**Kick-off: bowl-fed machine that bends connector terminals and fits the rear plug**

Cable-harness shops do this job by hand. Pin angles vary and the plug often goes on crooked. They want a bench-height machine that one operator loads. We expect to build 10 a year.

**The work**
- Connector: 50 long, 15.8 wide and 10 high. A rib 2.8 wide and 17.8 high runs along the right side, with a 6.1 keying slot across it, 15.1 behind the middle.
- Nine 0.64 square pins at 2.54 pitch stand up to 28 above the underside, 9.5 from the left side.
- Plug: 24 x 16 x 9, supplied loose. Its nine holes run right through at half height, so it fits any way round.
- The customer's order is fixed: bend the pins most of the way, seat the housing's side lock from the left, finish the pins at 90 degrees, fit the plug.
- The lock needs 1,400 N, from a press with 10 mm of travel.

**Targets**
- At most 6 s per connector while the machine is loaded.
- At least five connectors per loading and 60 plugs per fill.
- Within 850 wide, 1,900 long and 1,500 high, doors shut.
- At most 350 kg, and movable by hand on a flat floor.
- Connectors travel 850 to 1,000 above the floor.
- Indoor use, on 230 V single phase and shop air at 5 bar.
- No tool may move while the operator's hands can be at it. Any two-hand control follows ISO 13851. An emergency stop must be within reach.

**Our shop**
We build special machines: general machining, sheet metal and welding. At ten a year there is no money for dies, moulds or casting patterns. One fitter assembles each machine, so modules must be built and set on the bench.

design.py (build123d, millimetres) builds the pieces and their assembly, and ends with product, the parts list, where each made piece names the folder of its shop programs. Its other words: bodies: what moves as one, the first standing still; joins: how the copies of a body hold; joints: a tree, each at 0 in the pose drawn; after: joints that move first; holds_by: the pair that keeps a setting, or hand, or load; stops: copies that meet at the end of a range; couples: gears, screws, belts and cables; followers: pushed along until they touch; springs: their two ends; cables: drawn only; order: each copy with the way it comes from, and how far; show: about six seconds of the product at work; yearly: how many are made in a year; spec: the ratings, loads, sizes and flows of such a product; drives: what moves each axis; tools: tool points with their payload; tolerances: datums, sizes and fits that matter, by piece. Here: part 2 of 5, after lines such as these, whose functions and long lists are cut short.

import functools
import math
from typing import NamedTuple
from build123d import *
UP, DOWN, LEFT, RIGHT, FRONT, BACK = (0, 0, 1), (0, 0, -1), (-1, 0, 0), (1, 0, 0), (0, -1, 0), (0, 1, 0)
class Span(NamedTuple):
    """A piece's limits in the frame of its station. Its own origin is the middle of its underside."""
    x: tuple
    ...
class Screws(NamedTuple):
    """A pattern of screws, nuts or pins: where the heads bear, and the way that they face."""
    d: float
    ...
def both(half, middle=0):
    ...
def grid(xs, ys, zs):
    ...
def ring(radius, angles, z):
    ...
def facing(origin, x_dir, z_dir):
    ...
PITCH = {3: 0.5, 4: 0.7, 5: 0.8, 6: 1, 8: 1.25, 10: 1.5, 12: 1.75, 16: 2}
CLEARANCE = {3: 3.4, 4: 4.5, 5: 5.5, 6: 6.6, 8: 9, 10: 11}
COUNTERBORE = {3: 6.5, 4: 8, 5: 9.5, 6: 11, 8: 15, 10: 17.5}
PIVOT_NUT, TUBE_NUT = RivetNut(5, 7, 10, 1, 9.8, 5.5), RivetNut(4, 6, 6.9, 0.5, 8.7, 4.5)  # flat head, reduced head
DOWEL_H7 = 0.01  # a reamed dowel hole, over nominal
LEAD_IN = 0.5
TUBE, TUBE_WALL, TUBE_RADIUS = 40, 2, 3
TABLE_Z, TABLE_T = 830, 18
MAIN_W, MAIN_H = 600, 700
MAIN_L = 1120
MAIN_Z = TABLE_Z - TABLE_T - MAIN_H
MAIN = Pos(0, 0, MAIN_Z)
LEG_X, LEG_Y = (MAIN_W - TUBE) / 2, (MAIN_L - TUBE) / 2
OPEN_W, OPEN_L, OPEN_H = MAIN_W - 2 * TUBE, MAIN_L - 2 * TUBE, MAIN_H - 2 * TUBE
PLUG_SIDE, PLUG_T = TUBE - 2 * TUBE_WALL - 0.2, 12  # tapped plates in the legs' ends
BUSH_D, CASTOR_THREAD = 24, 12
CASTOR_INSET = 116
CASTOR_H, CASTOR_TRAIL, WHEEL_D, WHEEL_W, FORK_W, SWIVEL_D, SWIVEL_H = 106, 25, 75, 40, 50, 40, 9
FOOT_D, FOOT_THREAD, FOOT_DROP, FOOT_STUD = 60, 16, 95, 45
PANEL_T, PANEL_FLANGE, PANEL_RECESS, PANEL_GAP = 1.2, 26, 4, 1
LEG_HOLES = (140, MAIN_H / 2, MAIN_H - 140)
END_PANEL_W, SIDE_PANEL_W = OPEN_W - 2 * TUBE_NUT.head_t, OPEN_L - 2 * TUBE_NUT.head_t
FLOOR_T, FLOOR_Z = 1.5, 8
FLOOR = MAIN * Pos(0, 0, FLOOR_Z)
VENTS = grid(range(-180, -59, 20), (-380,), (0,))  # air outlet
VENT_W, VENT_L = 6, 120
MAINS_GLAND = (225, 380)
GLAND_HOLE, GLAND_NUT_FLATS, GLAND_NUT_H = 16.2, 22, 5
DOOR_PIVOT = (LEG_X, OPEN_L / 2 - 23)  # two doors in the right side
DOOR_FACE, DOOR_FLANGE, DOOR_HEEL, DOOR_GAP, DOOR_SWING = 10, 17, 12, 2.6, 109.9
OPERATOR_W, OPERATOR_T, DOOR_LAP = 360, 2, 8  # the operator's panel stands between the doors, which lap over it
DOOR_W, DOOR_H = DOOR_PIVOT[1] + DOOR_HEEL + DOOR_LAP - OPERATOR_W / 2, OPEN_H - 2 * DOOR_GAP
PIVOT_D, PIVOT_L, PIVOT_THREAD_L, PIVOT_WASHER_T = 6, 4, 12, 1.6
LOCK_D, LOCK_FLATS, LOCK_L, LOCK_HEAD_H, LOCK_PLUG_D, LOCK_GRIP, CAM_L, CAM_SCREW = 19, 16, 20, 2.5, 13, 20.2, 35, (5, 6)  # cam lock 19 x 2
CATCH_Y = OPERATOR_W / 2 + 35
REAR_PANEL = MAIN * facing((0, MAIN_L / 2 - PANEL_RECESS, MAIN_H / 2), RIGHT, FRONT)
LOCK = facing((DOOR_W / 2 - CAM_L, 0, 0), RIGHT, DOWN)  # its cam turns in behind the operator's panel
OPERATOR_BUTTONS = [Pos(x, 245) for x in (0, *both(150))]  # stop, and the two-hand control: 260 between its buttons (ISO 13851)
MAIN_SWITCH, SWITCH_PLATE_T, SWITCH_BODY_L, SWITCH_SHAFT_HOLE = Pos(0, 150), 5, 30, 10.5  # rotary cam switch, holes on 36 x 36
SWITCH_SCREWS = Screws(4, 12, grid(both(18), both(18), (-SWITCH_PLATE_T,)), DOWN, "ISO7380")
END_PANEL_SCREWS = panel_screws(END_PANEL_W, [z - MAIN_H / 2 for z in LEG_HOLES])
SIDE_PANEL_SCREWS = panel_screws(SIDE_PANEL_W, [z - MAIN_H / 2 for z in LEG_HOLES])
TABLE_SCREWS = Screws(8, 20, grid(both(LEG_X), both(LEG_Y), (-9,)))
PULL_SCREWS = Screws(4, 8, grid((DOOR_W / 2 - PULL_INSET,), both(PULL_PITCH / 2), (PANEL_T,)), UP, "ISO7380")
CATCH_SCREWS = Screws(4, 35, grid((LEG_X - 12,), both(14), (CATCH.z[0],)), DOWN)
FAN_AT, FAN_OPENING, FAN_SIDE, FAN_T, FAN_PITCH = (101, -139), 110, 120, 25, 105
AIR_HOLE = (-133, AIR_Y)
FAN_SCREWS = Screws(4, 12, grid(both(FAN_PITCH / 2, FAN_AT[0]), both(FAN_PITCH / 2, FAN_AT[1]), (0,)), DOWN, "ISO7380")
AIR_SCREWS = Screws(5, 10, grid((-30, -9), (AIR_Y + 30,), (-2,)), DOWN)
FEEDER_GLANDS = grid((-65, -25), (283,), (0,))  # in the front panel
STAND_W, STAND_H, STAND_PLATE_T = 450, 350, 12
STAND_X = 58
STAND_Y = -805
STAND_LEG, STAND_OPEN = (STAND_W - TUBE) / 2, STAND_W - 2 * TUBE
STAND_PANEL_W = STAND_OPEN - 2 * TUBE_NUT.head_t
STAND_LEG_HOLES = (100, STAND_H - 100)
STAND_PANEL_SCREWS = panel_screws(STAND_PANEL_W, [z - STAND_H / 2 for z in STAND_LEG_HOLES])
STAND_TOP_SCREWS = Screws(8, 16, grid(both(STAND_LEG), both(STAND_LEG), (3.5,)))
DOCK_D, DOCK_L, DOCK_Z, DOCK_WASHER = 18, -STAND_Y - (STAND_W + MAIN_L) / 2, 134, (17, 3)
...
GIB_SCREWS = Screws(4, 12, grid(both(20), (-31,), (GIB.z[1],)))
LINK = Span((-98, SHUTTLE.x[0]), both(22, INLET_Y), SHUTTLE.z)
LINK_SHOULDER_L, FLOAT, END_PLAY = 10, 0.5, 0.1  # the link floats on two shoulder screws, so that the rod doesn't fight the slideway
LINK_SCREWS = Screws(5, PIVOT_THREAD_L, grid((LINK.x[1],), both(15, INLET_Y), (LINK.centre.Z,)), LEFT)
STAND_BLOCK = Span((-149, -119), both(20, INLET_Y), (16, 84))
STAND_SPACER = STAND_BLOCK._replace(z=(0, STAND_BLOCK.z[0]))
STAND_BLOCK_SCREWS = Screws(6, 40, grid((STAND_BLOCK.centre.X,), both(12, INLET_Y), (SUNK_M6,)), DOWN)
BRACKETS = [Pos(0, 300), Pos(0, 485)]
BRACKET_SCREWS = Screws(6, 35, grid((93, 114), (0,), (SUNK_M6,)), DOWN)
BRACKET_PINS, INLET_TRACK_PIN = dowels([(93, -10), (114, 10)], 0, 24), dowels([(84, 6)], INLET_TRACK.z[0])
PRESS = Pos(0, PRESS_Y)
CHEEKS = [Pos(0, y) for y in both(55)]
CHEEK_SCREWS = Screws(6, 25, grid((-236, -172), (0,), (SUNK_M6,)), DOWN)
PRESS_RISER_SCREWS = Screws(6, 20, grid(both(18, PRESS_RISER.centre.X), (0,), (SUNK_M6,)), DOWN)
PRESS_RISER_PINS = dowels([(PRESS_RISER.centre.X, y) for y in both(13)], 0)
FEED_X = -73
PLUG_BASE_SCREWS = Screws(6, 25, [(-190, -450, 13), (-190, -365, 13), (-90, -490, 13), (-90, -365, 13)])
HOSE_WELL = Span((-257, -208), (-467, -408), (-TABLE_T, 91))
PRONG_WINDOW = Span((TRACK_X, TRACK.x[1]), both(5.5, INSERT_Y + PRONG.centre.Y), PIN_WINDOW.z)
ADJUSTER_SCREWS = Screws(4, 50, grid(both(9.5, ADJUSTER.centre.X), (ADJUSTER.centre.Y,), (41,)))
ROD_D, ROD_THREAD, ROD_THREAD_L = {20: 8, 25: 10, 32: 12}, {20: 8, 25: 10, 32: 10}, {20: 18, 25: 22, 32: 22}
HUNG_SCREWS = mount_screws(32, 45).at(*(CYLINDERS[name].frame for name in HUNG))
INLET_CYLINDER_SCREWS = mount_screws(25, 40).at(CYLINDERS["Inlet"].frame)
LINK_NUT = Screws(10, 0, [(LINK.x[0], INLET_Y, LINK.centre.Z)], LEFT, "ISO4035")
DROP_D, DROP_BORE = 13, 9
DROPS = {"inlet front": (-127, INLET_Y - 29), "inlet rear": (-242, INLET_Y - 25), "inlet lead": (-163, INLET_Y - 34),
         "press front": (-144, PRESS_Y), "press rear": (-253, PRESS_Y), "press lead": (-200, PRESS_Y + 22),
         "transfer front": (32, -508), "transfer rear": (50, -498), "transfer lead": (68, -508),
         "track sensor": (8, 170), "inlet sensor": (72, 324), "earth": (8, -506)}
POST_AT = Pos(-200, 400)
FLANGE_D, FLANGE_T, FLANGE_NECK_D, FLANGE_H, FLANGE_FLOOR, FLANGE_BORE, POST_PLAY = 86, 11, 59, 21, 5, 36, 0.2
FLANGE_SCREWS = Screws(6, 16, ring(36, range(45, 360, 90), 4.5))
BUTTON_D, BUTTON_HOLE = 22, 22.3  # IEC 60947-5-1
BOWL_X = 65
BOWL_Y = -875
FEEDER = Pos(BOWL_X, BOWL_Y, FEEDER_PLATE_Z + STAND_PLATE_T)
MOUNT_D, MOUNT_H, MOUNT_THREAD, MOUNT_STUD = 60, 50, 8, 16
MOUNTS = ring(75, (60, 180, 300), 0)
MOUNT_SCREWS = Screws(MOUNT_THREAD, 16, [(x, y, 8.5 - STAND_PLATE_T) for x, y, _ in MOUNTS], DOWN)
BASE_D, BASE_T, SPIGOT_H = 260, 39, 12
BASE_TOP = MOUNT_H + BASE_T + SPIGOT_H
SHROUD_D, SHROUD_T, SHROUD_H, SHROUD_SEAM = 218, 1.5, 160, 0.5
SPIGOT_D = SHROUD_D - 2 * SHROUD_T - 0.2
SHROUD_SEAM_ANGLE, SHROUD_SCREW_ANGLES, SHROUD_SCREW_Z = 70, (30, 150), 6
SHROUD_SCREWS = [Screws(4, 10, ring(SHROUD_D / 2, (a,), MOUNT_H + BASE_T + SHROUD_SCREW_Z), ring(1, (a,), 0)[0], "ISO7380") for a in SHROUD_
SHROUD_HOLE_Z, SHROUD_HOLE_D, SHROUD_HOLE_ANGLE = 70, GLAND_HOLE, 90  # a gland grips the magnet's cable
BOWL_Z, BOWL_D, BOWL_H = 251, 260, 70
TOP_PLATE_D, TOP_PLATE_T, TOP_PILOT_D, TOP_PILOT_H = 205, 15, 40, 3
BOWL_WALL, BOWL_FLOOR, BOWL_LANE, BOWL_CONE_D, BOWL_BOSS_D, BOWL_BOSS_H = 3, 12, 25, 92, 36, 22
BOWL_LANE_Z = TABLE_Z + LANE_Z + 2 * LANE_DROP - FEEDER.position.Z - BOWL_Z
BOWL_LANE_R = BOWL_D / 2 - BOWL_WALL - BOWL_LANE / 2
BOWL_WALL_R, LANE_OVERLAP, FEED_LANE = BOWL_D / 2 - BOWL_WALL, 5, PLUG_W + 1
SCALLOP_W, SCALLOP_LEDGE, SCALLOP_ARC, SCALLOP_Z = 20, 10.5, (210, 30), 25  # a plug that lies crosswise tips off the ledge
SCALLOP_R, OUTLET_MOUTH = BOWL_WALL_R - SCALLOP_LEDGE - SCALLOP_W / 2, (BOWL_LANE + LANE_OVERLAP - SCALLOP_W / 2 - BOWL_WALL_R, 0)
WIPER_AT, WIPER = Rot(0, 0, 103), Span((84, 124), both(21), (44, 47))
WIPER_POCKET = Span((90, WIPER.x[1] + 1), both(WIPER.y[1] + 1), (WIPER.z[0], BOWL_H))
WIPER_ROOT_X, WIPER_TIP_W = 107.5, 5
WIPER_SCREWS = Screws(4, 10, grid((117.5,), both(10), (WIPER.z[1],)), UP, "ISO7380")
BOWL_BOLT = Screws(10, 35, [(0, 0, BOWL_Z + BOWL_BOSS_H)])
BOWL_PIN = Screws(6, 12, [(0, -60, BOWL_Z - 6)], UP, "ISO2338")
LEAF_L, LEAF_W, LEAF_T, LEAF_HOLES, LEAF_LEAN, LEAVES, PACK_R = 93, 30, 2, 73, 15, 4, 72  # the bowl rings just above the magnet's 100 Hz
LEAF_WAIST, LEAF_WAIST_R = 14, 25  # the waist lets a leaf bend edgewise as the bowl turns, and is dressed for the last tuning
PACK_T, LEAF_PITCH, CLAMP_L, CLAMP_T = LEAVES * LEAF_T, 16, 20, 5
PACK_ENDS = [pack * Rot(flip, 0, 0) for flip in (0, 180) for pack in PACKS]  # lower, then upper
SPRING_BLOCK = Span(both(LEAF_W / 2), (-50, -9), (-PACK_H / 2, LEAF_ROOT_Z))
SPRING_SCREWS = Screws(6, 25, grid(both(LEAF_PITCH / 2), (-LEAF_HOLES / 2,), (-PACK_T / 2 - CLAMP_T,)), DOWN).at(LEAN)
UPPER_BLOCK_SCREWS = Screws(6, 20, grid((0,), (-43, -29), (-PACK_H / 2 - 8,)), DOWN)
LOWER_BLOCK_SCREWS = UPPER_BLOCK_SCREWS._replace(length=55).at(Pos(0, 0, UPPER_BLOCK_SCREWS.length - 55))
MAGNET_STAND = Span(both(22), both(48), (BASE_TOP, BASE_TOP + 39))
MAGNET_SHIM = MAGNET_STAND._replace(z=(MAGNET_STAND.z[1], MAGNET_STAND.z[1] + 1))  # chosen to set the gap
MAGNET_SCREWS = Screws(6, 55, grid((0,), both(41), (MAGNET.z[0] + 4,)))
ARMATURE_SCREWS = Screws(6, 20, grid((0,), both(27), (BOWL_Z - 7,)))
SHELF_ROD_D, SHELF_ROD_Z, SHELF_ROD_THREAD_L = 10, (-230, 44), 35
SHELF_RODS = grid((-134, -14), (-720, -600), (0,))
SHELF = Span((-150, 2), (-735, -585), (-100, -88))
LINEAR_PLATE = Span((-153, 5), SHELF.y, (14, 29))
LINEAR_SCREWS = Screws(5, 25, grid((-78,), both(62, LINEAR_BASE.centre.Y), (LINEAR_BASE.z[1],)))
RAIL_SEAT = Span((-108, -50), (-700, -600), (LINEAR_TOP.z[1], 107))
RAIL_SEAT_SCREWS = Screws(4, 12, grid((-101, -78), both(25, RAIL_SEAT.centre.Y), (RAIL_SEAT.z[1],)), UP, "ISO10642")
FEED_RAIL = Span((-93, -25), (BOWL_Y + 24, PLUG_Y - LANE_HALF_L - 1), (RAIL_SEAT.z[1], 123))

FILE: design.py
FEED_JOG_Y, FEED_JOG_R, FEED_WALLS, FEED_GAP = (BOWL_Y + 90, BOWL_Y + 170), 90, (20, 21), 1
FEED_COVER = Span((FEED_RAIL.x[0], -10), (BOWL_Y + 24, FEED_RAIL.y[1]), (FEED_RAIL.z[1], 126))
FEED_RAIL_SCREWS = Screws(4, 25, grid((FEED_X + 14.5,), (-680, -650, -610), (FEED_COVER.z[1],)), UP, "ISO7380")


def rod_set_screws(plate):
    return [Screws(5, 10, grid((x + s * (SHELF_ROD_D / 2 + 10),), (-720, -600), (plate.centre.Z,)), (s, 0, 0), "ISO4026") for x, s in ((-134, -1), (-14, 1))]


# ---- Electrical board: x as the machine's, y from the floor, z out of its face; what it carries is ----
BOARD_T = 4
BOARD = facing((0, OPEN_L / 2 - TUBE_NUT.head_t - BOARD_T, 0), RIGHT, FRONT)
BOARD_SHEET = Span((-41, LEG_X + 8), (MAIN_Z + 12, 600), (-BOARD_T, 0))
BOARD_SCREWS = Screws(4, 16, [*grid((LEG_X,), [MAIN_Z + z for z in LEG_HOLES[:2]], (0,)), *grid((0, 200), (MAIN_Z + TUBE / 2,), (0,))], UP, "ISO7380")
BOARD_VENT, BOARD_VENT_D = (FAN_AT[0], REAR_PANEL.position.Z + FAN_AT[1], 0), 115  # the fan blows through it
ROOF_W, ROOF_L, ROOF_FLANGE, ROOF_X = 300, 180, 16, 108  # keeps what falls through the table's slots off the board
ROOF = facing((ROOF_X, BOARD_SHEET.y[1] + 3, ROOF_L / 2 - BOARD_T - PANEL_T), RIGHT, FRONT)
ROOF_SCREWS = Screws(4, 6, grid(both(110, ROOF_X), (BOARD_SHEET.y[1] - 7,), (-BOARD_T - PANEL_T,)), DOWN, "ISO7380")
DIN_W, DIN_H, DIN_L, DIN_X = 35, 7.5, 270, 115  # EN 60715 top-hat rail
DIN_ROWS = (540, 425)
DIN_SCREWS = Screws(4, 6, grid(both(120, DIN_X), DIN_ROWS, (1,)), UP, "ISO7380")
DEVICES = {  # row, middle, width, height, depth
    "Breaker": (0, 228, 36, 82, 70), "Contactor": (0, 182, 45, 70, 80), "Power supply": (0, 122, 63, 90, 100), "Safety relay": (0, 70, 23, 90, 110),
    "Mains terminals": (0, 18, 72, 50, 45), "PLC": (1, 175, 140, 90, 75), "Signal terminals": (1, 40, 110, 50, 45)}
CONTROLLER = Span(both(32), both(40), (0, 90))
CONTROLLERS = [Pos(0, 320), Pos(210, 320)]
CONTROLLER_SCREWS = Screws(4, 6, grid((0,), both(46), (2,)), UP, "ISO7380")
VALVES, VALVE_PITCH, VALVE_W = 8, 22, 18
MANIFOLD = Span(both(108, 135), both(30, 205), (0, 22))
VALVE_PLACES = [Pos(MANIFOLD.centre.X + (k - (VALVES - 1) / 2) * VALVE_PITCH, MANIFOLD.centre.Y, MANIFOLD.z[1]) for k in range(VALVES)]
VALVE_PORTS = grid((0,), both(9), (42,))
MANIFOLD_SCREWS = Screws(4, 25, grid(both(101, MANIFOLD.centre.X), both(22, MANIFOLD.centre.Y), (MANIFOLD.z[1] - 2,)))
DUMP_VALVE = Span(both(20, -13), both(20, MANIFOLD.centre.Y), (0, 35))
DUMP_VALVE_SCREWS = Screws(4, 40, grid(both(14, DUMP_VALVE.centre.X), (DUMP_VALVE.y[1] - 6,), (DUMP_VALVE.z[1],)))
MAIN_HOSE_D, SILENCER_H, BULKHEAD_L = 10, 8, 20
MANIFOLD_INLET, DUMP_OUTLET = ((x, MANIFOLD.centre.Y, MANIFOLD.centre.Z) for x in (MANIFOLD.x[0], DUMP_VALVE.x[1]))
DUMP_INLET = (DUMP_VALVE.centre.X, DUMP_VALVE.y[0] + 14, DUMP_VALVE.z[1])
EXHAUSTS = [(70, MANIFOLD.y[0], 15), (-20, DUMP_VALVE.y[0], 15)]  # of manifold and dump valve, piped to silencers under the floor
BULKHEADS = [Pos(x, BOARD.position.Y - z) for x, _, z in EXHAUSTS]
LUG_T, LOCK_WASHER_T = 1, 0.9
EARTH_SCREW = Screws(4, 8, [(0, 0, LUG_T + LOCK_WASHER_T)], UP, "ISO7380")
BOARD_EARTH, TABLE_EARTH, FEEDER_EARTH = Pos(-15, 480) * Rot(0, 0, -90), Pos(-10, -540) * Rot(0, 0, 180), Pos(-32, -615, LINEAR_PLATE.z[1])
BOWL_EARTH = Pos(45, 62, BASE_TOP) * Rot(0, 0, 90)
STUD_L, STUD_FLANGE_D, STUD_FLANGE_T, DOOR_STUD_Y = 10, 10, 0.8, 455  # weld studs M4, whose bare flange is the terminal's seat: one in each door, and three in the floor
STUDS = [*(MAIN * facing((LEG_X + DOOR_FACE - PANEL_T - STUD_FLANGE_T, y, 110), BACK, LEFT) for y in both(DOOR_STUD_Y)),
         *(FLOOR * Pos(x, y - 12, FLOOR_T + STUD_FLANGE_T) for x, y in ((228, -DOOR_STUD_Y), (228, DOOR_STUD_Y), (-55, DOOR_STUD_Y)))]
STUD_NUT = Screws(4, 0, EARTH_SCREW.spots, UP, "ISO4032")


# ---- Features ----
FROM_BELOW, FROM_ABOVE = (Align.CENTER, Align.CENTER, Align.MIN), (Align.CENTER, Align.CENTER, Align.MAX)
CUT = Mode.SUBTRACT


def about(span):
    """Sizes of the station, seen from the piece's own origin."""
    return Locations(span.seat.inverse())


def block(span, mode=Mode.ADD):
    with Locations(span.centre):
        Box(*span.size, mode=mode)


def prism(axis, outline, limits, mode=Mode.ADD):
    """An outline extruded along x, y or z between two limits. A corner's third number is its radius."""
    plane = {"x": Plane.YZ.offset(limits[0]), "y": Plane.XZ.offset(-limits[1]), "z": Plane.XY.offset(limits[0])}[axis]
    with BuildSketch() as profile:
        Polygon(*[corner[:2] for corner in outline], align=None)
        for corner in outline:
            if len(corner) == 3:
                fillet(profile.vertices().sort_by_distance((*corner[:2], 0))[0], corner[2])
    add(extrude(plane * profile.sketch, limits[1] - limits[0], plane.z_dir, mode=Mode.PRIVATE), mode=mode)


def window(span, radius):
    (x0, x1), (y0, y1), z = span
    prism("z", [(x0, y0, radius), (x1, y0, radius), (x1, y1, radius), (x0, y1, radius)], z, CUT)


def revolved(outline, mode=Mode.ADD):
    """An outline of (diameter, z) revolved about z."""
    with BuildSketch(Plane.XZ) as profile:
        Polygon(*[(d / 2, z) for d, z in outline], align=None)
    add(revolve(profile.sketch, Axis.Z, mode=Mode.PRIVATE), mode=mode)


def round_bar(d, low, high, mode=Mode.ADD):
    with Locations((0, 0, low)):
        Cylinder(d / 2, high - low, align=FROM_BELOW, mode=mode)


def hexagon(flats, low, high, mode=Mode.ADD):
    prism("z", [p[:2] for p in ring(flats / math.sqrt(3), range(0, 360, 60), 0)], (low, high), mode)


def drill(d, spots, way, deep, above=0):
    with Locations(*[Plane(Vector(spot) + Vector(way) * above, z_dir=way) for spot in spots]):
        Cylinder(d / 2, deep + above, align=FROM_ABOVE, mode=CUT)


def clear(*patterns):
    for s in patterns:
        drill(CLEARANCE[s.d], s.spots, s.way, s.length, 1)


def counterbore(*patterns, reach=25):
    for s in patterns:
        drill(CLEARANCE[s.d], s.spots, s.way, s.length)
        drill(COUNTERBORE[s.d], s.spots, s.way, 0, reach)


def countersink(s):
    """For ISO 10642 heads."""
    with Locations(*[Plane(spot, z_dir=s.way) for spot in s.spots]):
        CounterSinkHole(CLEARANCE[s.d] / 2, 1.15 * s.d, s.length, 90)


def tap(*patterns, more=0):
    """Three and a half pitches deeper than the screw goes; more: on through the piece."""
    for s in patterns:
        drill(s.d, s.spots, s.way, s.length + 3.5 * PITCH[s.d] + more)


def ream(*patterns):
    for s in patterns:
        drill(s.d + DOWEL_H7, s.spots, s.way, 1, s.length + 1)


def tray(width, height, depth, t, sides=(0, 90, 180, 270)):
    """Sheet with its outside on z = 0 and flanges bent up on those sides (0: +x), inside radius t."""
    bend = 2 * t
    inset = {side: bend * (side in sides) for side in (0, 90, 180, 270)}
    block(Span((inset[180] - width / 2, width / 2 - inset[0]), (inset[270] - height / 2, height / 2 - inset[90]), (0, t)))
    for side in sides:
        out, half = (width / 2, height / 2) if side % 180 == 0 else (height / 2, width / 2)
        before, after = inset[(side - 90) % 360], inset[(side + 90) % 360]
        with Locations(Rot(0, 0, side)):
            prism("y", [(out - 3 * t, 0), (out, 0, bend), (out, 3.5 * t), (out - t, 3.5 * t), (out - t, t, t), (out - 3 * t, t)], (before - half, half - after))
            block(Span((out - t, out), (0.6 * before - half, half - 0.6 * after), (3.5 * t, depth)))


def square_tube(axis, length):
    for side, radius, mode in ((TUBE, TUBE_RADIUS, Mode.ADD), (TUBE - 2 * TUBE_WALL, TUBE_RADIUS - TUBE_WALL, CUT)):
        prism(axis, [(sx * side / 2, sy * side / 2, radius) for sx, sy in ((-1, -1), (1, -1), (1, 1), (-1, 1))], both(length / 2), mode)


def nut_holes(nut, spots, way):
    drill(nut.hole, spots, way, TUBE_WALL + 1)


# ---- Frames: MIG welded from 40 x 40 x 2 tube, then powder coated ----
def leg(height, holes):
    with BuildPart() as tube:
        square_tube("z", height)
        nut_holes(TUBE_NUT, [(TUBE / 2, 0, z - height / 2) for z in holes], RIGHT)
        nut_holes(TUBE_NUT, [(0, TUBE / 2, z - height / 2) for z in holes], BACK)
    return tube.part


def make_main_leg():
    return leg(MAIN_H, LEG_HOLES)


def make_stand_leg():
    return leg(STAND_H, STAND_LEG_HOLES)


def make_end_rail():
    with BuildPart() as rail:
        square_tube("x", OPEN_W)
    return rail.part


def make_dock_rail():
    with BuildPart() as rail:
        square_tube("x", OPEN_W)
        holes = [(dock.position.X, TUBE / 2, DOCK_Z - MAIN_Z - TUBE / 2) for dock in DOCKS]
        drill(DOCK_HOLE, holes, BACK, TUBE)
        drill(DOCK_ACCESS, holes, BACK, 2 * TUBE_WALL)
    return rail.part


def make_dock_boss():
    with BuildPart() as boss:
        Cylinder(DOCK_D / 2, DOCK_L, align=FROM_BELOW)
        chamfer(boss.edges().filter_by(GeomType.CIRCLE), LEAD_IN)
        Hole(DOCK_SCREW.d / 2)
    return boss.part


def make_coupling_rail():
    with BuildPart() as rail:
        square_tube("x", OPEN_W)
        drill(SPOOL_D + 2, [(TRACK_X, TUBE / 2, UNDER_Z + TABLE_T + TUBE / 2)], BACK, TUBE)  # room for the push coupling
    return rail.part


def make_board_rail():
    with BuildPart() as rail:
        square_tube("x", OPEN_W)
        nut_holes(TUBE_NUT, [(x, -TUBE / 2, 0) for x, _, _ in BOARD_SCREWS.spots[2:]], FRONT)
    return rail.part


def make_top_side_rail():
    with BuildPart() as rail:
        square_tube("y", OPEN_L)
    return rail.part


def make_door_rail():
    with BuildPart() as rail:
        square_tube("y", OPEN_L)
        nut_holes(PIVOT_NUT, grid((0,), both(DOOR_PIVOT[1]), (-TUBE / 2,)), DOWN)
        nut_holes(TUBE_NUT, [(x - LEG_X, y + at, -TUBE / 2) for x, y, _ in CATCH_SCREWS.spots for at in both(CATCH_Y)], DOWN)
    return rail.part


def make_castor_rail():
    with BuildPart() as rail:
        square_tube("y", OPEN_L)
        drill(BUSH_D + 0.2, grid((0,), both(MAIN_L / 2 - CASTOR_INSET), (TUBE / 2,)), UP, TUBE)
        nut_holes(PIVOT_NUT, grid((0,), both(DOOR_PIVOT[1]), (TUBE / 2,)), UP)
    return rail.part


def make_stand_rail():
    with BuildPart() as rail:
        square_tube("y", STAND_OPEN)
    return rail.part


def make_stand_castor_rail():
    with BuildPart() as rail:
        square_tube("y", STAND_OPEN)
        drill(BUSH_D + 0.2, grid((0,), both(STAND_W / 2 - CASTOR_INSET), (TUBE / 2,)), UP, TUBE)
    return rail.part


def leg_plug(thread):
    with BuildPart() as plug:
        with BuildSketch():
            RectangleRounded(PLUG_SIDE, PLUG_SIDE, 2)
            Circle(thread / 2, mode=CUT)
        extrude(amount=PLUG_T)
    return plug.part


def make_foot_plug():
    return leg_plug(FOOT_THREAD)


def make_top_plug():
    return leg_plug(TABLE_SCREWS.d)


def make_castor_bush():
    with BuildPart() as bush:
        Cylinder(BUSH_D / 2, TUBE, align=FROM_BELOW)
        chamfer(bush.edges().filter_by(GeomType.CIRCLE), LEAD_IN)
        Hole(CASTOR_THREAD / 2)
    return bush.part


def make_castor_spacer():
    with BuildPart() as spacer:
        Cylinder(SWIVEL_D / 2, MAIN_Z - CASTOR_H, align=FROM_BELOW)
        chamfer(spacer.edges().filter_by(GeomType.CIRCLE), LEAD_IN)
        Hole(CASTOR_THREAD / 2 + 0.5)
    return spacer.part


def make_floor():
    with BuildPart() as floor:
        with BuildSketch():
            Rectangle(OPEN_W, OPEN_L)
            with Locations(*VENTS):
                SlotOverall(VENT_L, VENT_W, rotation=90, mode=CUT)
            with Locations(MAINS_GLAND, *BULKHEADS):
                Circle(GLAND_HOLE / 2, mode=CUT)
        extrude(amount=FLOOR_T)
    return floor.part


def make_front_panel():
    with BuildPart() as panel:
        tray(END_PANEL_W, OPEN_H - 2 * PANEL_GAP, PANEL_FLANGE, PANEL_T)
        clear(*END_PANEL_SCREWS)
        drill(GLAND_HOLE, FEEDER_GLANDS, DOWN, PANEL_T)
    return panel.part


def make_rear_panel():
    with BuildPart() as panel:
        tray(END_PANEL_W, OPEN_H - 2 * PANEL_GAP, PANEL_FLANGE, PANEL_T)
        clear(*END_PANEL_SCREWS, FAN_SCREWS, AIR_SCREWS)
        drill(FAN_OPENING, [(*FAN_AT, 0)], DOWN, PANEL_T)
        drill(GLAND_HOLE, [(*AIR_HOLE, 0)], DOWN, PANEL_T)
    return panel.part


def make_side_panel():
    with BuildPart() as panel:
        tray(SIDE_PANEL_W, OPEN_H - 2 * PANEL_GAP, PANEL_FLANGE, PANEL_T)
        clear(*SIDE_PANEL_SCREWS)
    return panel.part


def make_door():
    with BuildPart() as door:
        tray(DOOR_W, DOOR_H, DOOR_FLANGE, PANEL_T)
        drill(PIVOT_D + 0.3, [(DOOR_HEEL - DOOR_W / 2, DOOR_H / 2, DOOR_FACE)], BACK, DOOR_H)
        clear(PULL_SCREWS)
        with BuildSketch(), Locations(LOCK.position):
            Circle(LOCK_D / 2 + 0.1)
            Rectangle(2 * LOCK_D, LOCK_FLATS + 0.2, mode=Mode.INTERSECT)
        extrude(amount=PANEL_T, mode=CUT)
    return door.part


def make_operator_panel():
    with BuildPart() as panel:
        Box(OPERATOR_W, OPEN_H, OPERATOR_T, align=FROM_BELOW)
        drill(BUTTON_HOLE, [button.position for button in OPERATOR_BUTTONS], DOWN, OPERATOR_T)
        drill(SWITCH_SHAFT_HOLE, [MAIN_SWITCH.position], DOWN, OPERATOR_T)
        clear(SWITCH_SCREWS.at(MAIN_SWITCH))
    return panel.part


def make_stand_panel():
    with BuildPart() as panel:
        tray(STAND_PANEL_W, STAND_H - 2 * TUBE - 2 * PANEL_GAP, PANEL_FLANGE, PANEL_T)
        clear(*STAND_PANEL_SCREWS)
    return panel.part


def make_table():
    with BuildPart() as table:
        Box(MAIN_W, MAIN_L, TABLE_T, align=FROM_ABOVE)
        with Locations(*RACKS):
            window(RACK_SLOT, 6)
        window(ARM_SLOT, 5)
        window(HOSE_WELL, 6)
        drill(FLANGE_BORE, [POST_AT.position], UP, TABLE_T)
        drill(DROP_D, [(x, y, 0) for x, y in DROPS.values()], UP, TABLE_T)
        counterbore(TABLE_SCREWS, HEAD_BASE_SCREWS.at(*HEADS), SUPPORT_SCREWS.at(*SUPPORTS), RISER_SCREWS.at(*RISERS), STAND_BLOCK_SCREWS,
                    BRACKET_SCREWS.at(*BRACKETS), CHEEK_SCREWS.at(*CHEEKS).at(PRESS), PRESS_RISER_SCREWS.at(PRESS))
        tap(STOP_SCREWS.at(*STOPS), PUSH_RAIL_SCREWS, PLUG_BASE_SCREWS, FLANGE_SCREWS.at(POST_AT), HUNG_SCREWS)
        tap(ADJUSTER_SCREWS, LONG_GUARD_SCREWS.at(RACKS[0]), SHORT_GUARD_SCREWS.at(*SHORT_GUARDS), EARTH_SCREW.at(TABLE_EARTH))
        ream(HEAD_BASE_PINS.at(*HEADS), SUPPORT_PINS.at(*SUPPORTS), RISER_PINS.at(*RISERS), BRACKET_PINS.at(*BRACKETS), PRESS_RISER_PINS.at(PRESS))
    return table.part


def make_board():
    with BuildPart() as board, about(BOARD_SHEET):
        block(BOARD_SHEET)
        block(Span((OPEN_W / 2 - 1, BOARD_SHEET.x[1]), (0, MAIN_Z + TUBE + 1), BOARD_SHEET.z), CUT)  # clears the side rail
        clear(BOARD_SCREWS)
        drill(BOARD_VENT_D, [BOARD_VENT], UP, BOARD_T)
        tap(DIN_SCREWS, CONTROLLER_SCREWS.at(*CONTROLLERS), MANIFOLD_SCREWS, DUMP_VALVE_SCREWS, EARTH_SCREW.at(BOARD_EARTH), ROOF_SCREWS)
    return board.part


def make_drip_roof():
    with BuildPart() as roof:
        tray(ROOF_W, ROOF_L, ROOF_FLANGE, PANEL_T, (90, 270))
        clear(ROOF_SCREWS.at(ROOF.inverse()))
    return roof.part


# ---- Feeder stand ----
def make_stand_top():
    with BuildPart() as plate:
        Box(STAND_W, STAND_W, STAND_PLATE_T, align=FROM_BELOW)
        counterbore(STAND_TOP_SCREWS)
        drill(HEIGHT_ROD_THREAD + 1, HEIGHT_RODS, DOWN, STAND_PLATE_T)
    return plate.part

def make_height_rod():
    d, thread, end = HEIGHT_ROD_D, HEIGHT_ROD_THREAD, -HEIGHT_ROD_STUD
    with BuildPart() as rod:
        revolved([(0, end), (thread - 3, end), (thread, end + 1.5), (thread, -3.5), (thread - 2.6, -3.5), (thread - 2.6, 0), (d, 0),
                  (d, HEIGHT_ROD_L - 1), (d - 2, HEIGHT_ROD_L), (0, HEIGHT_ROD_L)])
        block(ROD_FLAT, CUT)
    return rod.part


def make_feeder_plate():
    here = FEEDER_PLATE.inverse()
    with BuildPart() as plate:
        Box(STAND_W, STAND_W, STAND_PLATE_T, align=FROM_BELOW)
        drill(HEIGHT_ROD_D + ROD_PLAY, HEIGHT_RODS, DOWN, STAND_PLATE_T)
        for screws in HEIGHT_SET_SCREWS:
            drill(screws.d, screws.spots, screws.way, screws.length + 2, 4)
            drill(CLEARANCE[screws.d], screws.spots, screws.way, -4, STAND_W / 4)  # the key's way in
        counterbore(MOUNT_SCREWS.at(here * FEEDER))
        drill(SHELF_ROD_D, [(x - STAND_X, y - STAND_Y, 0) for x, y, _ in SHELF_RODS], DOWN, STAND_PLATE_T)
    return plate.part


def make_shelf_rod():
    with BuildPart() as rod:
        Cylinder(SHELF_ROD_D / 2, SHELF_ROD_Z[1] - SHELF_ROD_Z[0], align=FROM_BELOW)
        chamfer(rod.edges().filter_by(GeomType.CIRCLE), 1)
    return rod.part


def rod_plate(span):
    block(span)
    drill(SHELF_ROD_D + ROD_PLAY, [(x, y, span.z[1]) for x, y, _ in SHELF_RODS], UP, span.size[2])
    for screws in rod_set_screws(span):
        drill(screws.d, screws.spots, screws.way, screws.length + 2, 10)


def make_shelf():
    with BuildPart() as shelf, about(SHELF):
        rod_plate(SHELF)
    return shelf.part


def make_linear_plate():
    with BuildPart() as plate, about(LINEAR_PLATE):
        rod_plate(LINEAR_PLATE)
        tap(LINEAR_SCREWS, more=5)
        tap(EARTH_SCREW.at(FEEDER_EARTH))
    return plate.part


def make_rail_seat():
    with BuildPart() as seat, about(RAIL_SEAT):
        block(RAIL_SEAT)
        countersink(RAIL_SEAT_SCREWS)
        tap(FEED_RAIL_SCREWS)
    return seat.part


def feed_edge(offset):
    """A line beside the lane's middle, from the bowl's outlet round the jog to the plug shuttle."""
    x0, (y0, y1) = BOWL_X - BOWL_WALL_R + FEED_LANE / 2, FEED_JOG_Y
    slip = offset * math.tan(math.atan2(x0 - FEED_X, y1 - y0) / 2)
    return [(x0 + offset, FEED_RAIL.y[0]), (x0 + offset, y0 + slip, FEED_JOG_R + offset), (FEED_X + offset, y1 + slip, FEED_JOG_R - offset), (FEED_X + offset, FEED_RAIL.y[1])]


def make_feed_rail():
    with BuildPart() as rail, about(FEED_RAIL):
        prism("z", feed_edge(-FEED_WALLS[0]) + feed_edge(FEED_WALLS[1])[::-1], FEED_RAIL.z)
        prism("z", feed_edge(-FEED_LANE / 2) + feed_edge(FEED_LANE / 2)[::-1], (LANE_Z + LANE_DROP, FEED_RAIL.z[1]), CUT)
        drill(BOWL_D + 2 * FEED_GAP, [(BOWL_X, BOWL_Y, FEED_RAIL.z[1])], UP, FEED_RAIL.size[2])
        clear(FEED_RAIL_SCREWS)
    return rail.part


def make_feed_cover():
    (x0, x1), (y0, y1), z = FEED_COVER
    with BuildPart() as cover, about(FEED_COVER):
        prism("z", [(-68, y0, 3), (-36, y0, 3), (x1, y0 + 40, 6), (x1, y0 + 70, 6), (FEED_X + FEED_WALLS[1], FEED_JOG_Y[1], 20),
                    (FEED_X + FEED_WALLS[1], y1, 2), (x0, y1, 2), (x0, FEED_JOG_Y[1], 20), (-68, FEED_JOG_Y[0], 20)], z)
        window(Span(both(3, FEED_X), (FEED_JOG_Y[1] + 20, y1 - 15), z), 2.9)  # to see and free the plugs
        clear(FEED_RAIL_SCREWS)
    return cover.part


# ---- Bowl feeder ----
def make_feeder_base():
    with BuildPart() as base:
        revolved([(0, 0), (BASE_D - 2, 0), (BASE_D, 1), (BASE_D, BASE_T - 1), (BASE_D - 2, BASE_T), (SPIGOT_D, BASE_T),
                  (SPIGOT_D, BASE_T + SPIGOT_H - 1), (SPIGOT_D - 2, BASE_T + SPIGOT_H), (0, BASE_T + SPIGOT_H)])
        drill(MOUNT_THREAD, MOUNTS, DOWN, MOUNT_STUD + 5)
        with Locations((0, 0, -MOUNT_H)):
            counterbore(LOWER_BLOCK_SCREWS.at(*PACK_ENDS[:3]))
            tap(MAGNET_SCREWS, EARTH_SCREW.at(BOWL_EARTH), *SHROUD_SCREWS)
    return base.part


def make_shroud():
    with BuildPart() as shroud:
        with BuildSketch():
            Circle(SHROUD_D / 2)
            Circle(SHROUD_D / 2 - SHROUD_T, mode=CUT)
            with Locations(Rot(0, 0, SHROUD_SEAM_ANGLE)):
                Rectangle(SHROUD_D, SHROUD_SEAM, align=(Align.MIN, Align.CENTER), mode=CUT)  # welded seam
        extrude(amount=SHROUD_H)
        drill(SHROUD_HOLE_D, ring(SHROUD_D / 2, (SHROUD_HOLE_ANGLE,), SHROUD_HOLE_Z), ring(1, (SHROUD_HOLE_ANGLE,), 0)[0], 5, 1)
        with Locations((0, 0, -MOUNT_H - BASE_T)):
            clear(*SHROUD_SCREWS)
    return shroud.part


def make_spring_block():
    def face(z):
        return z * math.tan(math.radians(LEAF_LEAN)) - PACK_T / 2 / math.cos(math.radians(LEAF_LEAN))

    (y0, _), (z0, z1) = SPRING_BLOCK.y, SPRING_BLOCK.z
    with BuildPart() as post, about(SPRING_BLOCK):
        prism("x", [(y0, z0), (face(z0), z0), (face(z1), z1), (y0 + 12, z1), (y0, z1 - 12)], SPRING_BLOCK.x)
        tap(SPRING_SCREWS, LOWER_BLOCK_SCREWS)
    return post.part


def make_leaf_spring():
    with BuildPart() as leaf:
        with BuildSketch():
            RectangleRounded(LEAF_W, LEAF_L, 2)
            with GridLocations(LEAF_WAIST + 2 * LEAF_WAIST_R, 1, 2, 1):
                Circle(LEAF_WAIST_R, mode=CUT)
            with GridLocations(LEAF_PITCH, LEAF_HOLES, 2, 2):
                Circle(CLEARANCE[SPRING_SCREWS.d] / 2, mode=CUT)
        extrude(amount=LEAF_T)
    return leaf.part


def make_spring_clamp():
    with BuildPart() as clamp:
        with BuildSketch():
            RectangleRounded(LEAF_W, CLAMP_L, 2)
            with GridLocations(LEAF_PITCH, 1, 2, 1):
                Circle(CLEARANCE[SPRING_SCREWS.d] / 2, mode=CUT)
        extrude(amount=CLAMP_T)
    return clamp.part


def make_magnet_stand():
    with BuildPart() as stand, about(MAGNET_STAND):
        block(MAGNET_STAND)
        clear(MAGNET_SCREWS)
    return stand.part


def make_magnet_shim():
    with BuildPart() as shim, about(MAGNET_SHIM):
        block(MAGNET_SHIM)
        clear(MAGNET_SCREWS)
    return shim.part


def make_top_plate():
    top = TOP_PLATE_T + TOP_PILOT_H
    with BuildPart() as plate:
        revolved([(0, 0), (TOP_PLATE_D - 1, 0), (TOP_PLATE_D, LEAD_IN), (TOP_PLATE_D, TOP_PLATE_T - LEAD_IN), (TOP_PLATE_D - 1, TOP_PLATE_T),
                  (TOP_PILOT_D, TOP_PLATE_T), (TOP_PILOT_D, top - LEAD_IN), (TOP_PILOT_D - 1, top), (0, top)])
        Hole(BOWL_BOLT.d / 2)
        with Locations((0, 0, TOP_PLATE_T - BOWL_Z)):
            counterbore(UPPER_BLOCK_SCREWS.at(*PACK_ENDS[3:]), ARMATURE_SCREWS)
            ream(BOWL_PIN)
    return plate.part


def bowl_turns():
    """The spiral's three half turns, clockwise from the floor: centre x, the lane's middle radius, start angle, heights."""
    radii = (BOWL_LANE_R - BOWL_LANE, BOWL_LANE_R - BOWL_LANE / 2, BOWL_LANE_R)
    heights = [BOWL_FLOOR + (BOWL_LANE_Z - BOWL_FLOOR) * sum(radii[:k]) / sum(radii) for k in range(4)]
    return [(BOWL_LANE / 2 * (k % 2), radii[k], 180 * (k % 2), heights[k], heights[k + 1]) for k in range(3)]


def make_bowl():
    floor_r = BOWL_LANE_R - 1.5 * BOWL_LANE
    with BuildPart() as bowl:
        Cylinder(BOWL_D / 2, BOWL_H, align=FROM_BELOW)
        with BuildSketch():
            with BuildLine():
                CenterArc((0, 0), floor_r, 180, 180)
                Line((floor_r, 0), (floor_r + BOWL_LANE, 0))
                CenterArc((BOWL_LANE / 2, 0), floor_r + BOWL_LANE / 2, 0, 180)
            make_face()
        extrude(amount=BOWL_H, mode=CUT)
        for x, radius, start, low, high in bowl_turns():
            with BuildSketch(Plane.XZ) as lane:
                with Locations((radius + BOWL_LANE / 2, 0)):
                    Rectangle(BOWL_LANE + LANE_OVERLAP, BOWL_H, align=(Align.MAX, Align.MIN))
            with BuildLine() as path:
                Helix(2 * (high - low), high - low, radius, lefthand=True)
            ramp = sweep(lane.sketch, path.line, is_frenet=True, mode=Mode.PRIVATE)
            add(Pos(x, 0, low) * Rot(0, 0, start) * ramp, mode=CUT)
        block(Span((-BOWL_WALL_R, FEED_LANE - BOWL_WALL_R), (0, BOWL_D / 2), (BOWL_LANE_Z, BOWL_H)), CUT)  # outlet
        with Locations(OUTLET_MOUTH):
            round_bar(SCALLOP_W, BOWL_LANE_Z, BOWL_H, CUT)
        with BuildSketch(Plane.XY.offset(SCALLOP_Z)) as scallop:
            with BuildLine(mode=Mode.PRIVATE):
                arc = CenterArc((0, 0), SCALLOP_R, *SCALLOP_ARC)
            SlotArc(arc, SCALLOP_W)
        extrude(scallop.sketch, BOWL_H, UP, mode=CUT)
        revolved([(0, 0), (BOWL_D, 0), (BOWL_D, BOWL_FLOOR), (BOWL_CONE_D, BOWL_FLOOR), (BOWL_BOSS_D, BOWL_BOSS_H), (0, BOWL_BOSS_H)])  # floor; its cone sheds the plugs outward
        with Locations(WIPER_AT):
            window(WIPER_POCKET, SCALLOP_W / 2)
            tap(WIPER_SCREWS)
        drill(TOP_PILOT_D + 0.4, [(0, 0, 0)], DOWN, TOP_PILOT_H + 1)
        with Locations((0, 0, -BOWL_Z)):
            clear(BOWL_BOLT)
            drill(BOWL_PIN.d + 0.4, BOWL_PIN.spots, UP, 0, BOWL_PIN.length + 1)
    return bowl.part


def make_wiper():
    (x0, x1), (y0, y1), z = WIPER
    corner = SCALLOP_W / 2 - 1
    with BuildPart() as wiper, about(WIPER):
        prism("z", [(x0, y0, 2), (x1, y0, corner), (x1, y1, corner), (WIPER_ROOT_X, y1), (x0, y0 + WIPER_TIP_W, 2)], z)
        clear(WIPER_SCREWS)
    return wiper.part


# ---- Bending heads ----
def make_head_base():
    with BuildPart() as base, about(HEAD_BASE):
        block(HEAD_BASE)
        counterbore(HEAD_PLATE_SCREWS)
        tap(HEAD_BASE_SCREWS, GUIDE_SCREWS, more=10)
        ream(HEAD_BASE_PINS, HEAD_PLATE_PINS)
    return base.part


def make_head_plate():
    (x0, x1), y, (z0, z1) = HEAD_PLATE
    half, mouth = BEARING_W / 2, BEARING_D + 2 * SEAT_CHAMFER
    with BuildPart() as plate, about(HEAD_PLATE):
        prism("y", [(x0, z0), (x1, z0), (x1, z1 - HEAD_CORNER), (x1 - HEAD_CORNER, z1), (x0 + HEAD_CORNER, z1), (x0, z1 - HEAD_CORNER)], y)
        with Locations(SPINDLE):
            revolved([(0, -half), (mouth, -half), (BEARING_D, SEAT_CHAMFER - half), (BEARING_D, half - SEAT_CHAMFER), (mouth, half), (0, half)], CUT)
        tap(CLIP_SCREWS.at(*CLIPS[:3]), more=BEARING_W)
        tap(HEAD_PLATE_SCREWS)
        ream(HEAD_PLATE_PINS)
    return plate.part


def make_bearing_clip():
    with BuildPart() as clip, about(CLIP):
        block(CLIP)
        clear(CLIP_SCREWS)
    return clip.part


def make_rotor():
    seat, end = BEARING_BORE + ROTOR_FIT, BEARING_W / 2 + ROTOR_SPIGOT
    with BuildPart() as rotor:
        revolved([(ROTOR_BORE, ROTOR_BACK), (ROTOR_FLANGE_D - 1, ROTOR_BACK), (ROTOR_FLANGE_D, ROTOR_BACK + LEAD_IN), (ROTOR_FLANGE_D, -BEARING_W / 2),
                  (seat, -BEARING_W / 2), (seat, end - 1), (seat - 2, end), (ROTOR_BORE, end)])
        block(Span(both(HOLDER.x[1] + KEY_PLAY), (0, ROTOR_FLANGE_D), (ROTOR_BACK, HOLDER.z[1])), CUT)  # keys the blade holder
        tap(GEAR_SCREWS, HOLDER_SCREWS)
        ream(GEAR_PINS)
    return rotor.part


def tooth_flank():
    """Points of an involute flank from root to tip: radius, and angle from the tooth's middle."""
    pressure = math.radians(20)
    base = PITCH_R * math.cos(pressure)
    half = (math.pi * MODULE - BACKLASH) / (4 * PITCH_R) + math.tan(pressure) - pressure
    radii = (PITCH_R - 1.25 * MODULE, PITCH_R - 0.2 * MODULE, PITCH_R + MODULE)
    return [(r, math.degrees(half - math.tan(math.acos(base / r)) + math.acos(base / r))) for r in radii]


def make_ring_gear():
    flank, start, step = tooth_flank(), BEARING_W / 2, 360 / TEETH
    with BuildPart() as gear:
        with BuildSketch(Plane.XY.offset(start + GEAR_HUB_L)):
            with BuildLine():
                for k in range(TEETH):
                    rise, fall = ([ring(r, (k * step + s * a,), 0)[0] for r, a in flank] for s in (-1, 1))
                    ThreePointArc(*rise)
                    RadiusArc(rise[-1], fall[-1], -flank[-1][0])
                    ThreePointArc(*fall[::-1])
                    RadiusArc(fall[0], ring(flank[0][0], ((k + 1) * step - flank[0][1],), 0)[0], -flank[0][0])
            make_face()
        extrude(amount=GEAR_W)
        round_bar(GEAR_HUB_D, start, start + GEAR_HUB_L)
        revolved([(0, start), (GEAR_RECESS_D + 1, start), (GEAR_RECESS_D, start + LEAD_IN), (GEAR_RECESS_D, start + GEAR_RECESS_L),
                  (ROTOR_BORE, start + GEAR_RECESS_L), (ROTOR_BORE, GEAR_END), (0, GEAR_END)], CUT)
        counterbore(GEAR_SCREWS)
        ream(GEAR_PINS)
    return gear.part


def blade_holder(slot_x):
    x, (y0, y1), (z0, z1) = HOLDER
    left, right = both(BLADE_T / 2 + 0.05, slot_x)
    with BuildPart() as holder, about(HOLDER):
        prism("x", [(y0, z0), (BLADE.y[1], z0), (BLADE.y[1], z1 - HOLDER_FOOT_T), (y1, z1 - HOLDER_FOOT_T), (y1, z1), (y0, z1)], x)
        chamfer(holder.edges().filter_by(Axis.Z).group_by(Axis.Y)[0], HOLDER_CORNER)
        prism("y", [(left, z0), (right, z0), (right, BLADE.z[1] + 2, 2), (left, BLADE.z[1] + 2, 2)], (y0, BLADE.y[1]), CUT)  # the blade's slot
        clear(HOLDER_SCREWS)
        drill(COUNTERBORE[4], BLADE_SCREWS.spots, LEFT, 0, 5)
        drill(CLEARANCE[4], BLADE_SCREWS.spots, LEFT, 8 + slot_x)
        tap(BLADE_SCREWS)
    return holder.part


def make_blade_holder():
    return blade_holder(0)


def make_front_holder():
    return blade_holder(BLADE.centre.X)


def make_front_blade():
    (face, back), (_, top), z = BLADE
    with BuildPart() as blade, about(BLADE):
        prism("z", [*BLADE_TONGUE, (back, top), (face, top)], z)
        clear(BLADE_SCREWS)
    return blade.part


def make_rear_blade():
    half, top, shank = BLADE_T / 2, BLADE.y[1], BLADE_KNEE + BLADE_CRANK_L
    outline = [*BLADE_TONGUE, (half, shank, BLADE_T), (half, top), (-half, top), (-half, shank), (BLADE.x[0], BLADE_KNEE, BLADE_T)]
    with BuildPart() as blade, about(CRANKED_BLADE):
        prism("z", [(-x, *rest) for x, *rest in outline[::-1]], BLADE.z)  # the rear head faces the other way
        clear(BLADE_SCREWS)
    return blade.part


def make_anvil():
    (x0, x1), (y0, y1), (z0, z1) = ANVIL
    foot, under = TRACK_X - CHANNEL_W / 2 - 2, CHANNEL_Z + CONNECTOR_H + 0.6
    nose = AXIS_Z + ANVIL_NOSE * math.tan(math.radians(45 + ANVIL_SLOPE / 2))
    heel = nose - (x1 - x0) * math.tan(math.radians(ANVIL_SLOPE))
    with BuildPart() as anvil, about(ANVIL):
        prism("y", [(x0, z0), (foot, z0), (foot, under, 3.2), (x1, under), (x1, nose, ANVIL_NOSE), (x0, heel)], (y0, y1))
        prism("z", [(x1, y1 - ANVIL_LEAD_IN[1]), (x1, y1), (x1 - ANVIL_LEAD_IN[0], y1)], (z0, z1), CUT)
        counterbore(ANVIL_SCREWS)
    return anvil.part


def make_rack_guide():
    with BuildPart() as guide, about(GUIDE):
        block(GUIDE)
        block(Span(GUIDE.x, both(RACK_W / 2 + RACK_PLAY, RACK_OFFSET), (RACK_Z, GUIDE.z[1])), CUT)
        clear(GUIDE_SCREWS)
    return guide.part


def make_rack_keeper():
    with BuildPart() as keeper, about(KEEPER):
        block(KEEPER)
        clear(GUIDE_SCREWS)
    return keeper.part


def make_rack():
    line, slope = AXIS_Z - PITCH_R, math.tan(math.radians(20))
    root, tip = (math.pi * MODULE + BACKLASH) / 4 - 1.25 * MODULE * slope, (math.pi * MODULE + BACKLASH) / 4 + MODULE * slope
    with BuildPart() as rack, about(RACK):
        block(RACK._replace(z=(RACK_Z, GUIDE.z[1] - 2 * RACK_PLAY)))
        block(RACK._replace(y=both(GEAR_W / 2)))
        with Locations(*[(TRACK_X + k * math.pi * MODULE, 0, line) for k in RACK_GAPS]):
            prism("y", [(-root, -1.25 * MODULE), (root, -1.25 * MODULE), (tip, MODULE), (-tip, MODULE)], RACK.y, CUT)
        tap(DRIVE_BAR_SCREWS)
    return rack.part


def fork(axis, middle, limits):
    """The slot that drops over a coupling's neck, with a lead-in."""
    half = FORK_SLOT / 2
    prism(axis, [(middle - half - 1, FORK_Z), (middle + half + 1, FORK_Z), (middle + half, FORK_Z + 1), (middle + half, UNDER_Z + half, half - 0.2),
                 (middle - half, UNDER_Z + half, half - 0.2), (middle - half, FORK_Z + 1)], limits, CUT)


def make_drive_bar():
    with BuildPart() as bar, about(DRIVE_BAR):
        block(DRIVE_BAR)
        fork("x", 0, DRIVE_BAR.x)
        clear(DRIVE_BAR_SCREWS)
    return bar.part


def make_coupling():
    length = 2 * SPOOL_FLANGE + SPOOL_NECK
    with BuildPart() as spool:
        round_bar(SPOOL_D, 0, length)
        chamfer(spool.edges().filter_by(GeomType.CIRCLE), 1)
        revolved([(SPOOL_NECK_D, SPOOL_FLANGE), (SPOOL_D, SPOOL_FLANGE), (SPOOL_D, SPOOL_FLANGE + SPOOL_NECK + 0.1), (SPOOL_NECK_D, SPOOL_FLANGE + SPOOL_NECK + 0.1)], CUT)
        drill(ROD_THREAD[32], [(0, 0, 0)], DOWN, SPOOL_THREAD_L + 4.5)
        drill(SPOOL_RECESS_D, [(0, 0, length)], UP, SPOOL_RECESS_L)
    return spool.part


def make_stop_bracket():
    (x0, x1), (y0, y1), (z0, z1) = STOP_BRACKET
    with BuildPart() as bracket, about(STOP_BRACKET):
        prism("x", [(y0, z0), (y1, z0), (y1, z1 - STOP_CORNER), (y1 - STOP_CORNER, z1), (y0 + STOP_CORNER, z1), (y0, z1 - STOP_CORNER)], (x0, STOP_WALL))
        block(STOP_BRACKET._replace(z=(0, STOP_FOOT)))
        drill(ABSORBER_D, ABSORBER_NUTS.spots, RIGHT, STOP_WALL)
        counterbore(STOP_SCREWS)
    return bracket.part


def guard(span, screws, closed_end=False):
    (x0, x1), (y0, y1), (_, top) = span
    t, wall, start = GUARD_T, GUARD_OFFSET, x0 + 3 * GUARD_T * closed_end
    with BuildPart() as sheet, about(span):
        prism("x", [(y1, 0), (y1, t), (wall + t, t, t), (wall + t, top, 2 * t), (y0, top, 2 * t), (y0, GUARD_GAP), (y0 + t, GUARD_GAP), (y0 + t, top - t, t),
                    (wall, top - t, t), (wall, 0, 2 * t)], (start, x1))
        if closed_end:
            prism("y", [(start, top), (x0, top, 2 * t), (x0, GUARD_GAP), (x0 + t, GUARD_GAP), (x0 + t, top - t, t), (start, top - t)], (y0 + 2 * t, wall - t))
        clear(screws)
    return sheet.part


def make_long_guard():
    return guard(LONG_GUARD, LONG_GUARD_SCREWS, closed_end=True)


def make_short_guard():
    return guard(SHORT_GUARD, SHORT_GUARD_SCREWS)


# ---- Track and push module ----
def channel(span, x, floor, play=0):
    """Flared where the connectors come in."""
    (left, right), (y0, y1) = both(CHANNEL_W / 2 + play, x), span.y
    prism("z", [(left, y0), (right, y0), (right, y1 - FLARE_L), (right + FLARE_W, y1), (left - FLARE_W, y1), (left, y1 - FLARE_L)], (floor, span.z[1]), CUT)


def make_track():
    (x0, x1), (y0, y1), z = PUNCH_WINDOW
    wall, mouth = TRACK_X - CHANNEL_W / 2, TRACK.y[1]
    with BuildPart() as track, about(TRACK):
        block(TRACK)
        channel(TRACK, TRACK_X, CHANNEL_Z)
        prism("x", [(mouth - FLARE_L, CHANNEL_Z), (mouth, CHANNEL_Z - RAMP_H), (mouth, CHANNEL_Z)], both(CHANNEL_W / 2, TRACK_X), CUT)
        for opening in (TOOL_WINDOW, PIN_WINDOW, PRONG_WINDOW):
            block(opening, CUT)
        window(Span((ANVIL.x[0], TRACK_X), TOOL_WINDOW.y, ANVIL.z), 3.2)  # the anvils' seat; its lip takes their thrust
        prism("z", [(x0, y0), (wall - FLARE_W, y0), (wall, y0 - FLARE_L), (x1, y0), (x1, y1), (x0, y1)], z, CUT)
        counterbore(TRACK_SCREWS.at(*SUPPORTS))
        tap(LONG_COVER_SCREWS, SHORT_COVER_SCREWS)
        tap(ANVIL_SCREWS.at(*ANVILS), more=3)
        drill(BRAKE_D, [brake.position for brake in BRAKES], LEFT, CHANNEL_W, 1)
        ream(TRACK_PIN.at(*SUPPORTS[::3]))
    return track.part


def make_track_support():
    with BuildPart() as support:
        block(SUPPORT)
        tap(SUPPORT_SCREWS, TRACK_SCREWS, CHUTE_SCREWS.at(SUPPORTS[0].inverse() * CHUTE))
        ream(SUPPORT_PINS, TRACK_PIN)
    return support.part


def make_long_cover():
    x, (_, end), (under, _) = LONG_COVER
    with BuildPart() as cover, about(LONG_COVER):
        block(LONG_COVER)
        prism("x", [(end - COVER_LEAD_H / math.tan(math.radians(COVER_LEAD_ANGLE)), under), (end, under), (end, under + COVER_LEAD_H)], x, CUT)  # leads the rib in
        countersink(LONG_COVER_SCREWS)
    return cover.part


def make_short_cover():
    with BuildPart() as cover, about(SHORT_COVER):
        block(SHORT_COVER)
        countersink(SHORT_COVER_SCREWS)
        with Locations(SENSORS[0]):
            window(SIGHT, 2)
            tap(SENSOR_SCREWS)
    return cover.part


def make_sensor_seat():
    with BuildPart() as seat, about(SENSOR_SEAT):
        block(SENSOR_SEAT)
        chamfer(seat.edges().filter_by(Axis.Y).group_by(Axis.Z)[-1].sort_by(Axis.X)[0], SEAT_SHOULDER)
        window(SIGHT, 2)
        clear(SENSOR_SCREWS)
    return seat.part

def make_push_arm():
    x, (y0, y1), (z0, z1) = ARM
    with BuildPart() as arm, about(ARM):
        prism("x", [(y0, z0), (y0 + SPOOL_NECK, z0), (y0 + SPOOL_NECK, ARM_KNEE_Z, 7), (y1, ARM_KNEE_Z), (y1, z1), (y0, z1)], x)
        chamfer(arm.edges().filter_by(Axis.Y).group_by(Axis.Z)[-1], ARM_CORNER)
        fork("y", TRACK_X, ARM.y)
        drill(ARM_HOLE_D, [(TRACK_X, y1, ARM_HOLE_Z)], BACK, 3.5)
        (low, high), end = both(TONGUE.size[2] / 2 + KEY_PLAY, TONGUE.centre.Z), TONGUE.y[1] + 5
        prism("x", [(y0, low), (end, low, 3.2), (end, high, 3.2), (y0, high)], TONGUE.x, CUT)  # the tongue takes the cylinder's moment
        counterbore(ARM_SCREWS)
        tap(PUSHER_SCREWS)
    return arm.part


def make_carriage_plate():
    (x0, x1), (y0, y1), z = CARRIAGE_PLATE
    tip, (front, back) = TONGUE.x[1], TONGUE.y
    with BuildPart() as plate, about(CARRIAGE_PLATE):
        prism("z", [(x0, y0), (x1, y0), (x1, front, 2.6), (tip, front), (tip, back), (x1, back, 2.6), (x1, y1), (x0, y1)], z)
        block(Span(both(SIZE_20.width / 2 + 0.5, PUSH_RAIL_X), (y0, y1), (z[0], SIZE_20.height)), CUT)  # a lip to the left of the carriage
        counterbore(PUSH_CARRIAGE_SCREWS)
        tap(ARM_SCREWS)
    return plate.part


def make_pusher():
    with BuildPart() as pusher, about(PUSHER):
        block(PUSHER._replace(z=PUSHER_BAR_Z))
        block(PUSHER._replace(y=ARM.y))
        counterbore(PUSHER_SCREWS)
        drill(PUSHER_HOLE_D, [(TRACK_X, PUSHER.y[1], AXIS_Z)], BACK, 4)
    return pusher.part


def make_chute():
    with BuildPart() as chute:
        tray(CHUTE_L, CHUTE_W, CHUTE_H, CHUTE_T, (90, 270))
        clear(CHUTE_SCREWS)
    return chute.part


def make_tray():
    length, width, height = TRAY.size
    slope = math.tan(math.radians(TRAY_DRAFT))

    def drafted(levels, mode):
        sections = []
        for inset, z in levels:
            with BuildSketch(Plane.XY.offset(z)) as section:
                RectangleRounded(length - 2 * inset, width - 2 * inset, TRAY_RADIUS + TRAY_RIM - inset)
            sections.append(section.sketch)
        loft(sections, ruled=True, mode=mode)

    def wall(z):
        return TRAY_RIM + (height - TRAY_SKIRT - z) * slope

    with BuildPart() as bin_:
        drafted([(0, height - TRAY_SKIRT), (0.6, height)], Mode.ADD)
        drafted([(TRAY_T, height - TRAY_SKIRT), (TRAY_T + 0.5, height - TRAY_T)], CUT)
        drafted([(wall(0), 0), (wall(height), height)], Mode.ADD)
        drafted([(wall(TRAY_T) + TRAY_T, TRAY_T), (wall(height) + TRAY_T, height)], CUT)
    return bin_.part


# ---- Inlet shuttle ----
def make_bed_riser():
    with BuildPart() as riser:
        block(RISER)
        tap(RISER_SCREWS, BED_SCREWS)
        ream(RISER_PINS, BED_PIN)
    return riser.part


def make_shuttle_bed():
    with BuildPart() as bed, about(BED):
        block(BED)
        block(Span(BED.x, both(STEP / 2 + SLIDE_PLAY, INLET_Y), SHUTTLE.z), CUT)
        block(Span(both(CHANNEL_W / 2 + 0.5, TRACK_X), (BED.y[0], INLET_Y), (LAND_Z, BED_Z)), CUT)
        counterbore(BED_SCREWS.at(*RISERS))
        ream(BED_PIN.at(*RISERS))
        tap(GIB_SCREWS.at(*GIBS), more=10)
    return bed.part


def make_gib():
    with BuildPart() as gib, about(GIB):
        block(GIB)
        clear(GIB_SCREWS)
    return gib.part


def make_inlet_shuttle():
    shoulder, body = BED_Z - SLIDE_PLAY, SHUTTLE._replace(y=both(STEP / 2 - SHUTTLE_SHOULDER, INLET_Y))
    with BuildPart() as shuttle, about(SHUTTLE):
        block(SHUTTLE._replace(z=(SHUTTLE.z[0], shoulder)))
        block(body)
        block(SHUTTLE_LUG)
        channel(body, TRACK_X, shoulder, 0.2)  # nest
        tap(LINK_SCREWS)
    return shuttle.part


def make_shuttle_link():
    with BuildPart() as link, about(LINK):
        block(LINK)
        drill(LINK_NUT.d, LINK_NUT.spots, LEFT, LINK.size[0])
        drill(PIVOT_D + 2 * FLOAT, LINK_SCREWS.spots, RIGHT, LINK.size[0])
        drill(COUNTERBORE[PIVOT_D], LINK_SCREWS.spots, LEFT, END_PLAY - LINK_SHOULDER_L, LINK.size[0])
    return link.part


def make_cylinder_stand():
    with BuildPart() as stand, about(STAND_BLOCK):
        block(STAND_BLOCK)
        tap(STAND_BLOCK_SCREWS, INLET_CYLINDER_SCREWS)
    return stand.part


def make_stand_spacer():
    with BuildPart() as spacer, about(STAND_SPACER):
        block(STAND_SPACER)
        clear(STAND_BLOCK_SCREWS)
    return spacer.part
